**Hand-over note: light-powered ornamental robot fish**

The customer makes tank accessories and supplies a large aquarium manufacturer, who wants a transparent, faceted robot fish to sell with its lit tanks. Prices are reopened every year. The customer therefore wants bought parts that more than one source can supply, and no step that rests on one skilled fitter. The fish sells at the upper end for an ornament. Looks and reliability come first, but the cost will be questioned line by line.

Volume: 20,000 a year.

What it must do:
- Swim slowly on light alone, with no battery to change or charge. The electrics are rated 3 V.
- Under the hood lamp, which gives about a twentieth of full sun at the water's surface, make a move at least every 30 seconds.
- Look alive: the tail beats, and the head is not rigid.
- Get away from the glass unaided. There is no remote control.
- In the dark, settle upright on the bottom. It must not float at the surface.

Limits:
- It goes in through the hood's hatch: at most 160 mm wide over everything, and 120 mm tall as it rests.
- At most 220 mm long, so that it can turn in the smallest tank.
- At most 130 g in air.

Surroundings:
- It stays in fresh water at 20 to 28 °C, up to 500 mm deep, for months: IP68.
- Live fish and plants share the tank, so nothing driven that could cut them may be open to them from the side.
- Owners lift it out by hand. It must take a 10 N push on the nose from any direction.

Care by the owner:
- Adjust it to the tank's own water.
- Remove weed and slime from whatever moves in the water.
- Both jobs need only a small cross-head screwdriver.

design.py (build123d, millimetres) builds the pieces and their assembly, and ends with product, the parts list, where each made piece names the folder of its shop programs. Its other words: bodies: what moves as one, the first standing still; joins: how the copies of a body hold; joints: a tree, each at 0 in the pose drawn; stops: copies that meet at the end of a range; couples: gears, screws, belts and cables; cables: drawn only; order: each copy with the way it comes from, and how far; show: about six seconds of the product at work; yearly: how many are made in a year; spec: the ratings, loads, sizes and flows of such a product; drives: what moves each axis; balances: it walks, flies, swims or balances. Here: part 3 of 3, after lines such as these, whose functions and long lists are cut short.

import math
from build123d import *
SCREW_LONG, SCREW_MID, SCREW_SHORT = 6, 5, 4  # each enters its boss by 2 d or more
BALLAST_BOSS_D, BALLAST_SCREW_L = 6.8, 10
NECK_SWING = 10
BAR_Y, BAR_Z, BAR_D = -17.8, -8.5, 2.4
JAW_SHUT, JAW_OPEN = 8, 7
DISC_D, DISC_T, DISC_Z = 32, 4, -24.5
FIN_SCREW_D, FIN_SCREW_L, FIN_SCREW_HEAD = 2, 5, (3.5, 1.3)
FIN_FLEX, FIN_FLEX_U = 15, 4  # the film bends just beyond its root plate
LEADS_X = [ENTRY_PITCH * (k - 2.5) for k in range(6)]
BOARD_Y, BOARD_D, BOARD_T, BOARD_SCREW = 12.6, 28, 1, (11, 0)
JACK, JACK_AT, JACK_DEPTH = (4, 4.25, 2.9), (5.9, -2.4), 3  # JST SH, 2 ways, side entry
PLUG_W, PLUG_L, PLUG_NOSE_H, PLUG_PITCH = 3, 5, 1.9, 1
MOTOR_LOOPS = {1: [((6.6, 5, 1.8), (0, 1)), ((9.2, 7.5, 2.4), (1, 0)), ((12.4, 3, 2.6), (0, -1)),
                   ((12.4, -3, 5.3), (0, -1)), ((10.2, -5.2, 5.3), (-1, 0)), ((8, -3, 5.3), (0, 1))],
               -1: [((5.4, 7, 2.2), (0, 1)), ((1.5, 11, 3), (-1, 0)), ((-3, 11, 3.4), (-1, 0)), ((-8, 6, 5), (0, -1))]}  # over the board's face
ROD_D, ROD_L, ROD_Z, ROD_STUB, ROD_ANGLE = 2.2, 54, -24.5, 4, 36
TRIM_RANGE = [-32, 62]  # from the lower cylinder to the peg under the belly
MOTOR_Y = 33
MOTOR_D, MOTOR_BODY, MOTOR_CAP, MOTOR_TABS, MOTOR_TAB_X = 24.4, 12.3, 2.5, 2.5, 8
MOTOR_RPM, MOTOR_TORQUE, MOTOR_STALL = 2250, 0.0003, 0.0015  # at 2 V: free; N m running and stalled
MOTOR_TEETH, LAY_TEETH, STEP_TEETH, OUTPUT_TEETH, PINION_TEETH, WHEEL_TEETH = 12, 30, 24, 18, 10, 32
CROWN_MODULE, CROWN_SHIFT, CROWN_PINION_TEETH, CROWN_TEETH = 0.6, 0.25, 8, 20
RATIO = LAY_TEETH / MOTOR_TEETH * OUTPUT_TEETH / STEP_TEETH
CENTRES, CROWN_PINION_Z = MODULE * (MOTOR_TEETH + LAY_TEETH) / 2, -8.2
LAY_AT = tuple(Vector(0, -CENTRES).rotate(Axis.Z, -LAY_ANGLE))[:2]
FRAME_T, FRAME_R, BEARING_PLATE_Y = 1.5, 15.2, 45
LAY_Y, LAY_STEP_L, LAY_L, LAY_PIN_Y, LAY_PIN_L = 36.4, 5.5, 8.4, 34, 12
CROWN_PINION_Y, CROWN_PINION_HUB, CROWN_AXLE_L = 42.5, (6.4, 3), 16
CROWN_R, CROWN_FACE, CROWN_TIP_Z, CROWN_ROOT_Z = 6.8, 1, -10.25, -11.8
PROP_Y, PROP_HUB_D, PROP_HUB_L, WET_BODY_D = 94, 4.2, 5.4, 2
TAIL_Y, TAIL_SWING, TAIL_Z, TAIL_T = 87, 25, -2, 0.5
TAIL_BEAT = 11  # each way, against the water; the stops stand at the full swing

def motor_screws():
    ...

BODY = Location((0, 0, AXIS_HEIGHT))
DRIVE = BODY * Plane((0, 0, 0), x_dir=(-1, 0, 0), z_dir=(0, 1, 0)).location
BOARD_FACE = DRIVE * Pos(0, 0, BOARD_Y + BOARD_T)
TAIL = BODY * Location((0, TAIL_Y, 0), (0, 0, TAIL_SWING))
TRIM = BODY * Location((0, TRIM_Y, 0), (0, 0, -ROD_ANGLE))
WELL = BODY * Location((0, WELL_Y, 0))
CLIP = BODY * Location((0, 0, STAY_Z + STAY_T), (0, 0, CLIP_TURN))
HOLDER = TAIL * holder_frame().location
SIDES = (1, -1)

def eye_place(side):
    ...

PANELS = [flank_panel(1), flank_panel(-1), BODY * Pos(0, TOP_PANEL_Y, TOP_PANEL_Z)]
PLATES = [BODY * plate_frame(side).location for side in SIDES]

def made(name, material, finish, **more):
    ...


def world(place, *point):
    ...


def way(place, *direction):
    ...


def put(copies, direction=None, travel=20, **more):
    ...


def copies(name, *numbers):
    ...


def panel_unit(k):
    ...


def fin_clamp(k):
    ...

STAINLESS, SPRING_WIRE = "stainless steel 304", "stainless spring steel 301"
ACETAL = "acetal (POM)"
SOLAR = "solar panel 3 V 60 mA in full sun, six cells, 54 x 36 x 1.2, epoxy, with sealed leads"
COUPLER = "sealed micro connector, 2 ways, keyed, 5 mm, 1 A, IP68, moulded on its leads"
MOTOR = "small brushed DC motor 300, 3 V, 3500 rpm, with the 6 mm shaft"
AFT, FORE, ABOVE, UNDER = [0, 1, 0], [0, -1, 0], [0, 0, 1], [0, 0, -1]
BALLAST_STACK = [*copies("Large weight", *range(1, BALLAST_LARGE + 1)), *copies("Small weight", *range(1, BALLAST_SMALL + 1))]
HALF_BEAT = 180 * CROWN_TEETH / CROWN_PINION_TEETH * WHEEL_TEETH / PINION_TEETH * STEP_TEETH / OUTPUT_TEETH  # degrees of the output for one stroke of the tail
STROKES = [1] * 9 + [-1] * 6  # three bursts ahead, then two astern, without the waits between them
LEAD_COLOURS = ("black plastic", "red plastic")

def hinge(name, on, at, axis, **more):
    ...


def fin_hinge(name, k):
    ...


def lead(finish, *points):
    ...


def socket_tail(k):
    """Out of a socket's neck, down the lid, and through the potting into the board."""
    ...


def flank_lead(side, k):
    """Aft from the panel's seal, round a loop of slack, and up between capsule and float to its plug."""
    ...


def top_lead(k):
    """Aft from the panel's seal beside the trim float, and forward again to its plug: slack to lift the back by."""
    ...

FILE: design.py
def motor_lead(side):
    """From the plug to the motor's tab, in one turn of slack: the plug is drawn with the lid 15 off the capsule."""
    start = (JACK_AT[0] + side * PLUG_PITCH / 2, JACK_AT[1] + JACK[1] / 2 + PLUG_L - JACK_DEPTH, JACK[2] / 2)
    tab = (side * MOTOR_TAB_X, -side * MOTOR_D / 20, MOTOR_Y - MOTOR_BODY - MOTOR_TABS * 0.7 - BOARD_Y - BOARD_T)
    return lead(LEAD_COLOURS[side > 0], *[(world(BOARD_FACE, *at), way(BOARD_FACE, *heading, 0)) for at, heading in [(start, (0, 1)), *MOTOR_LOOPS[side], (tab, (0, side))]])


def stroke(k):
    """The motor works propeller and tail. The shiver wags head and fins; the flow holds the mouth open ahead, and lifts it astern."""
    swing = (-1) ** k
    return {"output": -HALF_BEAT * sum(STROKES[:k + 1]), "tail": -TAIL_SWING - TAIL_BEAT * swing, "neck": NECK_SWING * swing / 2,
            "jaw": JAW_OPEN if STROKES[k] > 0 else 0, "left fin": -FIN_FLEX * swing / 3, "right fin": -FIN_FLEX * swing / 3}


product = {
    "name": "Solar aquarium robot fish",
    "yearly": 20000,
    "balances": True,
    "pieces": {
        **made("Hull", "PC", "clear"),
        **made("Back", "PC", "clear"),
        **made("Head", "PC", "clear"),
        **made("Jaw", "PS", "clear"),
        **made("Capsule", "PC", "clear"),
        **made("Lid", "PC", "clear"),
        **made("Lower cylinder", "PC", "clear"),
        **made("Propeller guard", "PC", "clear"),
        **made("Tail lever", "PC", "clear"),
        **made("Magnet holder", "PC", "clear"),
        **made("Tail clamp", "PC", "clear"),
        **made("Trim boss", "PC", "clear"),
        **made("Ball", "acrylic", "clear"),
        **made("Jaw bar", "PC", "#c8dc3c plastic"),
        **made("Bar cap", "PC", "#c8dc3c plastic"),
        **made("Eye", "PVC", "black plastic"),
        **made("Root plate", "ABS", "black plastic"),
        **made("Neck stay", "PC", "clear"),
        **made("Neck shaft", ACETAL, "white plastic"),
        **made("Disc", ACETAL, "white plastic"),
        **made("Disc bush", "ABS", "black plastic"),
        **made("Float", "foam", "white plastic"),
        **made("Trim float", "foam", "white plastic"),
        **made("Motor pad", "foam", "black rubber"),
        **made("Pectoral fin", "PVC", "white plastic", flexible=True),  # plasticised film of 95 Shore A: it stands flat in air, and gives a few degrees in the current
        **made("Tail fin", "PP", "white plastic", flexible=True),
        **made("Dorsal fin", "PVC", "clear", flexible=True),
        **made("Left bracket", SPRING_WIRE, "stainless", flexible=True),
        **made("Right bracket", SPRING_WIRE, "stainless", flexible=True),
        **made("Feeler", SPRING_WIRE, "stainless", flexible=True),
        **made("Trim rod", SPRING_WIRE, "stainless"),
        **made("Output shaft", STAINLESS, "stainless"),
        **made("Wet shaft", STAINLESS, "stainless"),
        **made("Crown pin", STAINLESS, "stainless"),
        **made("Motor plate", "ABS", "dark grey plastic"),
        **made("Bearing plate", ACETAL, "dark grey plastic"),
        **made("Motor pinion", ACETAL, "white plastic"),
        **made("Lay gear", ACETAL, "white plastic"),  # all gears are greased; none is nylon, which swells in the damp capsule
        **made("Output gear", ACETAL, "white plastic"),
        **made("Crown pinion", ACETAL, "white plastic"),
        **made("Crown wheel", "ABS", "ivory plastic"),  # it takes glue and doesn't swell; it turns at only 98 rpm on its greased pin
        **made("Magnet hub", "ABS", "white plastic"),
        **made("Pivot cup", ACETAL, "white plastic"),
        **made("Stern bush", ACETAL, "white plastic"),
        **made("Propeller", "PP", "clear"),
        **made("Board", "FR4", "black plastic"),
        "Solar panel": {"bought": SOLAR, "material": "fibreglass and epoxy", "finish": "#b8b8ac plastic", "grams": 3.0},
        "Solar cells": {"bought": SOLAR, "material": "silicon", "finish": "#4c5c80 plastic", "grams": 0.7},
        "Solar grid": {"bought": SOLAR, "material": "tinned copper", "finish": "tinned", "grams": 0.1},
        "Motor": {"bought": MOTOR, "material": "steel", "finish": "zinc steel", "grams": 21.6,
                  "threads": [{"male": False, "d": 2, "pitch": 0.4, "from": [*p, 0], "to": [*p, -3]} for p in motor_screws()]},
        "Motor shaft": {"bought": MOTOR, "material": "steel", "finish": "steel", "grams": 0.2},
        "Storage capacitor": {"bought": "supercapacitor 0.47 F 3 V, 5 x 12, radial", "material": "aluminium", "finish": "black plastic", "grams": 0.5},
        "Motor socket": {"bought": "socket JST SM02B-SRSS-TB, 1 A", "material": "PA6", "finish": "ivory plastic", "grams": 0.06},
        "Motor plug": {"bought": "plug JST SHR-02V-S, 1 A", "material": "PA6", "finish": "white plastic", "grams": 0.03},
        "Panel socket": {"bought": f"socket of a {COUPLER}", "material": "PVC", "finish": "white plastic", "grams": 0.25},
        "Panel plug": {"bought": f"plug of a {COUPLER}", "material": "PVC", "finish": "white plastic", "grams": 0.27},
        "Coupling magnet": {"bought": "ferrite ring magnet 14 x 7 x 2.5, two poles on each face", "material": "ferrite magnet", "finish": "dark grey", "grams": 1.4},
        "Ring magnet": {"bought": "ring magnet 10 x 5 x 2, magnetised across, neodymium", "material": "neodymium magnet", "finish": "nickel", "grams": 0.88},
        "Tail magnet": {"bought": "MAGNET 6x6", "material": "neodymium magnet", "finish": "nickel"},
        "Centring magnet": {"bought": "ring magnet 12 x 6 x 4, magnetised along, neodymium", "material": "neodymium magnet", "finish": "nickel", "grams": 2.54},
        "Lid seal": {"bought": "ORING 31x1.5", "material": "rubber EPDM"},
        "Friction ring": {"bought": "ORING 3.5x1.5", "material": "silicone", "finish": "clear"},
        "Potting": {"bought": "clear epoxy potting resin", "material": "epoxy", "finish": "clear", "grams": 0.1},
        "Lay pin": {"bought": "ISO2338 1.5x12", "material": STAINLESS, "finish": "stainless"},
        "Tail pin": {"bought": "ISO2338 1.5x6", "material": STAINLESS, "finish": "stainless"},
        "Crown axle": {"bought": "ISO2338 1.5x16", "material": STAINLESS, "finish": "stainless"},
        **{name: {"bought": f"TAPPING 1.7x{length}", "material": STAINLESS, "finish": "stainless"}
           for name, length in (("Shell screw", SCREW_LONG), ("Capsule screw", SCREW_LONG), ("Guard screw", SCREW_LONG), ("Frame screw", SCREW_MID),
                                ("Board screw", SCREW_MID), ("Tail screw", SCREW_MID), ("Trim screw", SCREW_SHORT))},
        "Motor screw": {"bought": "ISO7045 M2x4", "material": STAINLESS, "finish": "stainless"},  # set with thread lock
        "Fin screw": {"bought": "pan head screw M2 x 5, JIS B 1111, head 3.5, stainless, with locking patch", "material": STAINLESS, "finish": "stainless", "grams": 0.19,
                      "threads": [{"male": True, "d": 2, "pitch": 0.4, "from": [0, 0, 0], "to": [0, 0, -FIN_SCREW_L]}]},
        "Ballast screw": {"bought": f"ISO7045 M2x{BALLAST_SCREW_L}", "material": STAINLESS, "finish": "stainless"},
        **{name: {"bought": "ISO7089 M2", "material": STAINLESS, "finish": "stainless"} for name in ("Pivot washer", "Small weight")},
        **{name: {"bought": "large washer M2, 2.2 x 7 x 0.5, stainless", "material": STAINLESS, "finish": "stainless", "grams": 0.14} for name in ("Fin washer", "Large weight")},
        "Neck clip": {"bought": "DIN6799 1.5", "material": SPRING_WIRE, "finish": "stainless"},
        **{name: {"bought": "ISO4032 M2", "material": STAINLESS, "finish": "stainless"} for name in ("Fin nut", "Ballast nut")},
    },
    "bodies": {
        "body": ["Hull-1"],
        "motor": ["Motor shaft-1", "Motor pinion-1"],
        "lay shaft": ["Lay gear-1"],
        "output": ["Output shaft-1", "Output gear-1", "Magnet hub-1", "Coupling magnet-1"],
        "propeller": ["Wet shaft-1", "Propeller-1", "Magnet hub-2", "Coupling magnet-2"],
        "crown shaft": ["Crown pinion-1"],
        "upright output": ["Crown wheel-1", "Ring magnet-1"],
        "tail": ["Tail lever-1", *copies("Tail pin", 1, 2), "Magnet holder-1", "Tail magnet-1", "Tail fin-1", "Tail clamp-1", *copies("Tail screw", 1, 2)],
        "head": ["Head-1", "Neck stay-1", "Neck shaft-1", "Neck clip-1", "Disc bush-1", "Jaw bar-1", "Bar cap-1", "Left bracket-1", "Right bracket-1",
                 *copies("Eye", 1, 2), *fin_clamp(1), *fin_clamp(2)],
        "jaw": ["Jaw-1"],
        "left fin": ["Pectoral fin-1"],
        "right fin": ["Pectoral fin-2"],
        "disc": ["Disc-1"],
        "trim": ["Trim boss-1", "Trim rod-1", "Pivot washer-1", "Trim screw-1"],
    },
    "joins": [
        *[[f"Solar panel-{k}", shell, "glue"] for k, shell in ((1, "Hull-1"), (2, "Hull-1"), (3, "Back-1"))],  # clear resin
        *[[f"Float-{k}", "Back-1", "glue"] for k in (1, 2)],
        ["Trim float-1", "Solar panel-3", "glue"],  # clear resin
        ["Dorsal fin-1", "Back-1", "glue"],
        ["Potting-1", "Lid-1", "glue"],
        *[[name, "Board-1", "solder"] for name in ("Storage capacitor-1", "Motor socket-1")],
        ["Motor plug-1", "Motor socket-1", "press"],
        *[[f"Panel socket-{k}", "Lid-1", "glue"] for k in (1, 2, 3)],
        *[[f"Panel plug-{k}", f"Panel socket-{k}", "press"] for k in (1, 2, 3)],  # the soft nose seals in its socket
        ["Motor pad-1", "Motor-1", "glue"],  # self-adhesive
        ["Lower cylinder-1", "Capsule-1", "glue"],  # solvent cement; the gearbox draws out over the crown wheel
        *[[f"Pivot cup-{k}", "Capsule-1", "press"] for k in (1, 2)],  # on crush ribs, to the seat's floor
        ["Stern bush-1", "Propeller guard-1", "press"],  # on crush ribs, to its flange
        ["Ballast nut-1", "Propeller guard-1", "glue"],
        ["Motor pinion-1", "Motor shaft-1", "press"],  # 0.04 tight, as the motor's maker asks
        *[[name, "Motor plate-1", "glue"] for name in ("Lay pin-1", "Crown axle-1")],
        ["Crown pin-1", "Lower cylinder-1", "glue"],
        ["Output gear-1", "Output shaft-1", "press"],  # on a knurl, to the shoulder
        ["Propeller-1", "Wet shaft-1", "press"],  # on a knurl, to the shoulder
        *[[f"Magnet hub-{k}", shaft, "glue"] for k, shaft in ((1, "Output shaft-1"), (2, "Wet shaft-1"))],
        *[[f"Coupling magnet-{k}", f"Magnet hub-{k}", "glue"] for k in (1, 2)],
        ["Ring magnet-1", "Crown wheel-1", "glue"],
        ["Centring magnet-1", "Lower cylinder-1", "glue"],
        ["Feeler-1", "Lower cylinder-1", "glue"],
        ["Ball-1", "Feeler-1", "glue"],
        *[[name, "Tail lever-1", "glue"] for name in copies("Tail pin", 1, 2)],
        ["Magnet holder-1", "Tail lever-1", "weld"],  # ultrasonic, all round
        ["Trim rod-1", "Trim boss-1", "glue"],
        ["Neck stay-1", "Head-1", "glue"],
        ["Neck clip-1", "Neck shaft-1", "snap"],  # with the clip drawn, the shaft drops out, and head and back come off
        ["Jaw bar-1", "Head-1", "glue"],
        ["Bar cap-1", "Jaw bar-1", "glue"],
        *[[name, "Head-1", "glue"] for name in ("Eye-1", "Eye-2", "Left bracket-1", "Right bracket-1")],
    ],
    "joints": [
        hinge("motor", "body", world(BODY, 0, MOTOR_Y, 0), AFT),
        hinge("lay shaft", "body", world(DRIVE, *LAY_AT, LAY_Y), AFT),
        hinge("output", "body", world(BODY, 0, BEARING_PLATE_Y, 0), AFT),
        hinge("propeller", "body", world(BODY, 0, PROP_Y, 0), AFT),
        hinge("crown shaft", "body", world(BODY, 0, CROWN_PINION_Y, CROWN_PINION_Z), AFT),
        hinge("upright output", "body", world(WELL, 0, 0, CROWN_ROOT_Z), ABOVE),
        # The ring magnet on the upright output pulls and pushes the rod's magnet through the wall: one beat a turn, 1.6 a second. The fixed magnet
        # centres the rod with up to 3 mN m, and the turning one swings it with 2.5, so the beat's mean stays within about 2 degrees.
        hinge("tail", "body", world(TAIL, 0, 0, 0), ABOVE, range=[-2 * TAIL_SWING, 0], holds_by="load"),
        # Head, jaw and fins have no drive: the water and the body's shiver move them
        {**hinge("neck", "body", world(BODY, 0, 0, 0), ABOVE, range=[-NECK_SWING, NECK_SWING], holds_by="load"), "moves": "head"},
        hinge("jaw", "head", world(BODY, 0, BAR_Y, BAR_Z), [1, 0, 0], range=[-JAW_SHUT, JAW_OPEN], holds_by="load"),
        fin_hinge("left fin", 1),
        fin_hinge("right fin", 2),
        hinge("disc", "head", world(BODY, 0, 0, DISC_Z), ABOVE),
        hinge("trim", "body", world(TRIM, 0, 0, ROD_Z), ABOVE, range=TRIM_RANGE, holds_by=["Friction ring-1", "Trim boss-1"]),
    ],
    "stops": [
        *[{"joint": "tail", "at": at, "between": ["Tail lever-1", "Propeller guard-1"]} for at in (-2 * TAIL_SWING, 0)],
        *[{"joint": "neck", "at": at, "between": ["Head-1", "Back-1"]} for at in (-NECK_SWING, NECK_SWING)],
        {"joint": "jaw", "at": -JAW_SHUT, "between": ["Jaw-1", "Head-1"]},
        {"joint": "jaw", "at": JAW_OPEN, "between": ["Jaw-1", "Neck stay-1"]},
        {"joint": "trim", "at": TRIM_RANGE[1], "between": ["Trim rod-1", "Hull-1"]},
    ],

    "couples": [
        {"follows": "lay shaft", "drive": "output", "ratio": -OUTPUT_TEETH / STEP_TEETH, "between": ["Lay gear-1", "Output gear-1"]},
        {"follows": "motor", "drive": "lay shaft", "ratio": -LAY_TEETH / MOTOR_TEETH, "between": ["Motor pinion-1", "Lay gear-1"]},
        {"follows": "crown shaft", "drive": "lay shaft", "ratio": -PINION_TEETH / WHEEL_TEETH, "between": ["Crown pinion-1", "Lay gear-1"]},
        {"follows": "upright output", "drive": "crown shaft", "ratio": -CROWN_PINION_TEETH / CROWN_TEETH, "between": ["Crown wheel-1", "Crown pinion-1"]},
        # Two facing ferrite rings, 2.45 apart across the end wall: they pull with 0.7 N and slip at 1.3 mN m, under the motor's stall.
        {"follows": "propeller", "drive": "output", "ratio": 1, "between": ["Coupling magnet-2", "Coupling magnet-1"]},
    ],
    "drives": [
        {"joint": "output", "by": ["Motor-1", "Motor shaft-1"], "rated": 0.8 * RATIO * MOTOR_TORQUE, "peak": 0.8 * RATIO * MOTOR_STALL, "speed": 6 * MOTOR_RPM / RATIO},
    ],
    # Supply: three panels of six cells (each 3.3 V open and 60 mA in full sun, 2.8 V open and 1 to 3 mA under a lamp), through a Schottky diode each
    # (D1 to D3) into the rail CHARGE, and through the regulator U4 (250 mA) into the rail STORE: a 0.47 F, 3 V capacitor that swings between 2.2 and 2.3 V
    # under a lamp, and that U4 holds to 2.5 V in the sun. Each panel's red and black lead end in a sealed plug;
    # its socket on the lid has solid tails, which wick no water, through the potting to J1, J2 or J3.
    # Motor: 55 mA running, 0.27 A stalled, on the bridge Q1 to Q4 (2 A); two leads to the plug in J4 (1 A). The supervisor U3 holds the timer U2
    # in reset under 1.9 V. The detector U1 wakes it, and it runs the motor ahead for 1 second, every 6 to 22 seconds under a lamp.
    # U1 to U4 are micropower types, which draw 0.5 mA at most together.
    # Every twelfth burst is astern, for 1 second, and another follows after its own refill: the jet leaves the guard's window forward and to the right,
    # clear of the hull. Through the bars it gives an estimated 5.9 to 9.5 mN astern against the tail's 5 ahead, and 11 or more sideways at the stern,
    # so the fish should back off the glass and turn away.
    # There is no brake, encoder, sensor or switch: the fish stops when the light is off
    "cables": [*[flank_lead(side, k) for side in SIDES for k in (0, 1)], top_lead(0), top_lead(1), *[socket_tail(k) for k in range(len(LEADS_X))], motor_lead(1), motor_lead(-1)],
    "order": [
        put("Hull-1"),
        *[put(panel_unit(k + 1), way(PANELS[k], 0, 0, -1), 12) for k in (0, 1)],
        {"group": "trim", "steps": [put("Trim boss-1"), put("Trim rod-1", way(TRIM, -1, 0, 0), 10)]},
        put("Friction ring-1", UNDER, 5),
        put("@trim", UNDER, 10),
        put("Pivot washer-1", ABOVE, 10),
        put("Trim screw-1", ABOVE, 10),
        {"group": "output", "steps": [put("Output shaft-1"), put("Output gear-1", FORE, 8)]},
        {"group": "gearbox", "steps": [
            put("Motor plate-1"), put(["Lay pin-1", "Crown axle-1"], AFT, 15), put(["Motor-1", "Motor shaft-1"], FORE, 30), put(copies("Motor screw", 1, 2), AFT, 15),
            put("Motor pad-1", FORE, 8), put("Motor pinion-1", AFT, 15), put("Lay gear-1", AFT, 15), put("@output", AFT, 20), put("Crown pinion-1", AFT, 30),
            put("Bearing plate-1", AFT, 30), put(copies("Frame screw", 1, 2), AFT, 10), put("Magnet hub-1", AFT, 8), put("Coupling magnet-1", AFT, 8)]},
        {"group": "board", "steps": [put("Board-1"), put("Motor socket-1", AFT, 5), put("Storage capacitor-1", AFT, 8)]},
        {"group": "lid", "steps": [
            put("Lid-1"), put(copies("Panel socket", 1, 2, 3), AFT, 10), put("@board", AFT, 10), put(copies("Board screw", 1, 2), AFT, 10),
            put("Potting-1", in_place="poured"), put("Lid seal-1", AFT, 10), put("Motor plug-1", ABOVE, JACK_DEPTH + 1)]},
        {"group": "wet shaft", "steps": [put("Wet shaft-1"), put("Magnet hub-2", FORE, 8), put("Coupling magnet-2", FORE, 8)]},
        {"group": "guard", "steps": [
            put("Propeller guard-1"), put("Stern bush-1", AFT, 15), put("Ballast nut-1", FORE, 5), put("@wet shaft", FORE, 45), put("Propeller-1", AFT, 12)]},
        {"group": "holder", "steps": [put("Magnet holder-1"), put("Tail magnet-1", way(HOLDER, 0, 0, -1), 10)]},
        {"group": "tail", "steps": [
            put("Tail lever-1"), put("@holder", way(HOLDER, 0, 0, 1), 5), put("Tail fin-1", way(TAIL, -1, 0, 0), 10),
            put("Tail clamp-1", way(TAIL, -1, 0, 0), 10), put(copies("Tail screw", 1, 2), way(TAIL, -1, 0, 0), 10)]},
        {"group": "crown", "steps": [put("Crown wheel-1"), put("Ring magnet-1", UNDER, 8)]},
        {"group": "lower cylinder", "steps": [put("Lower cylinder-1"), put("Centring magnet-1", ABOVE, 20), put("@crown", ABOVE, 20), put("Crown pin-1", ABOVE, 20)]},
        # The drive is closed, run and leak-tested as a unit, with no panel on it
        {"group": "drive", "steps": [
            put("Capsule-1"), put("Pivot cup-1", FORE, 65), put("@gearbox", FORE, 65), put("@lid", FORE, 15), put(copies("Capsule screw", 1, 2), FORE, 10),
            put("@lower cylinder", UNDER, 25), put("Pivot cup-2", AFT, 5), put("@guard", AFT, 25), put(copies("Guard screw", 1, 2), AFT, 10),
            put("@tail", AFT, 35), put("Tail pin-1", ABOVE, 10), put("Tail pin-2", UNDER, 10)]},
        put("@drive", ABOVE, 60),
        put(copies("Shell screw", 5, 6), UNDER, 10),
        {"group": "back", "steps": [put("Back-1"), put(panel_unit(3), UNDER, 15), put(copies("Float", 1, 2), UNDER, 20),
                                    put("Trim float-1", UNDER, 20), put("Dorsal fin-1", ABOVE, 10)]},
        put(copies("Panel plug", 1, 2, 3), AFT, 10),
        put("@back", ABOVE, 20),
        put(copies("Shell screw", 1, 2, 3, 4), ABOVE, 15),
        {"group": "head", "steps": [
            put("Head-1"), *[put(f"Eye-{k + 1}", way(eye_place(side), 0, 0, 1), 5) for k, side in enumerate(SIDES)],
            put("Neck stay-1", UNDER, 10), put("Jaw-1", UNDER, 20), put("Jaw bar-1", [-1, 0, 0], 45), put("Bar cap-1", [1, 0, 0], 5)]},
        put("@head", FORE, 20),
        {"group": "disc", "steps": [put("Disc-1"), put("Disc bush-1", UNDER, 8), put("Neck shaft-1", UNDER, 55)]},
        put("@disc", UNDER, 55),
        put("Neck clip-1", way(CLIP, -1, 0, 0), 10),
        *[step for k, bracket in enumerate(("Left bracket-1", "Right bracket-1")) for step in (
            {"group": bracket[:-2], "steps": [
                put(f"Root plate-{k + 1}"), put(f"Fin screw-{k + 1}", way(PLATES[k], 0, 0, 1), 8),
                *[put(name, way(PLATES[k], 0, 0, -1), 20) for name in (f"Pectoral fin-{k + 1}", f"Fin washer-{k + 1}", bracket, f"Fin nut-{k + 1}")]]},
            put(f"@{bracket[:-2]}", [SIDES[k], 0, 0], 15))],
        put("Feeler-1", UNDER, 8),
        put("Ball-1", AFT, 10),
        *[put(name, AFT, 10) for name in (*BALLAST_STACK, "Ballast screw-1")],
    ],
    # The propeller is right-handed: it turns clockwise, seen from aft, to drive the fish ahead
    "show": [{"move": stroke(k), "seconds": 0.34} for k in range(len(STROKES))],
    # It displaces 117.9 cm3, and its washers are set until it is heavy by 0.03 g or less. The tilted fins turn a fifth of the thrust into lift, in the burst
    # and in the glide after it: 0.073 mN on average, behind the bars, for each mA that the electronics leave. From 4.5 mA it stays off the floor; in dimmer light it sinks on to its feeler.
    # Its centre of buoyancy lies 4 over its centre of gravity, and it lies level within 2 degrees
    "spec": {"grams": 118, "volts": 3, "ip": 68},
}
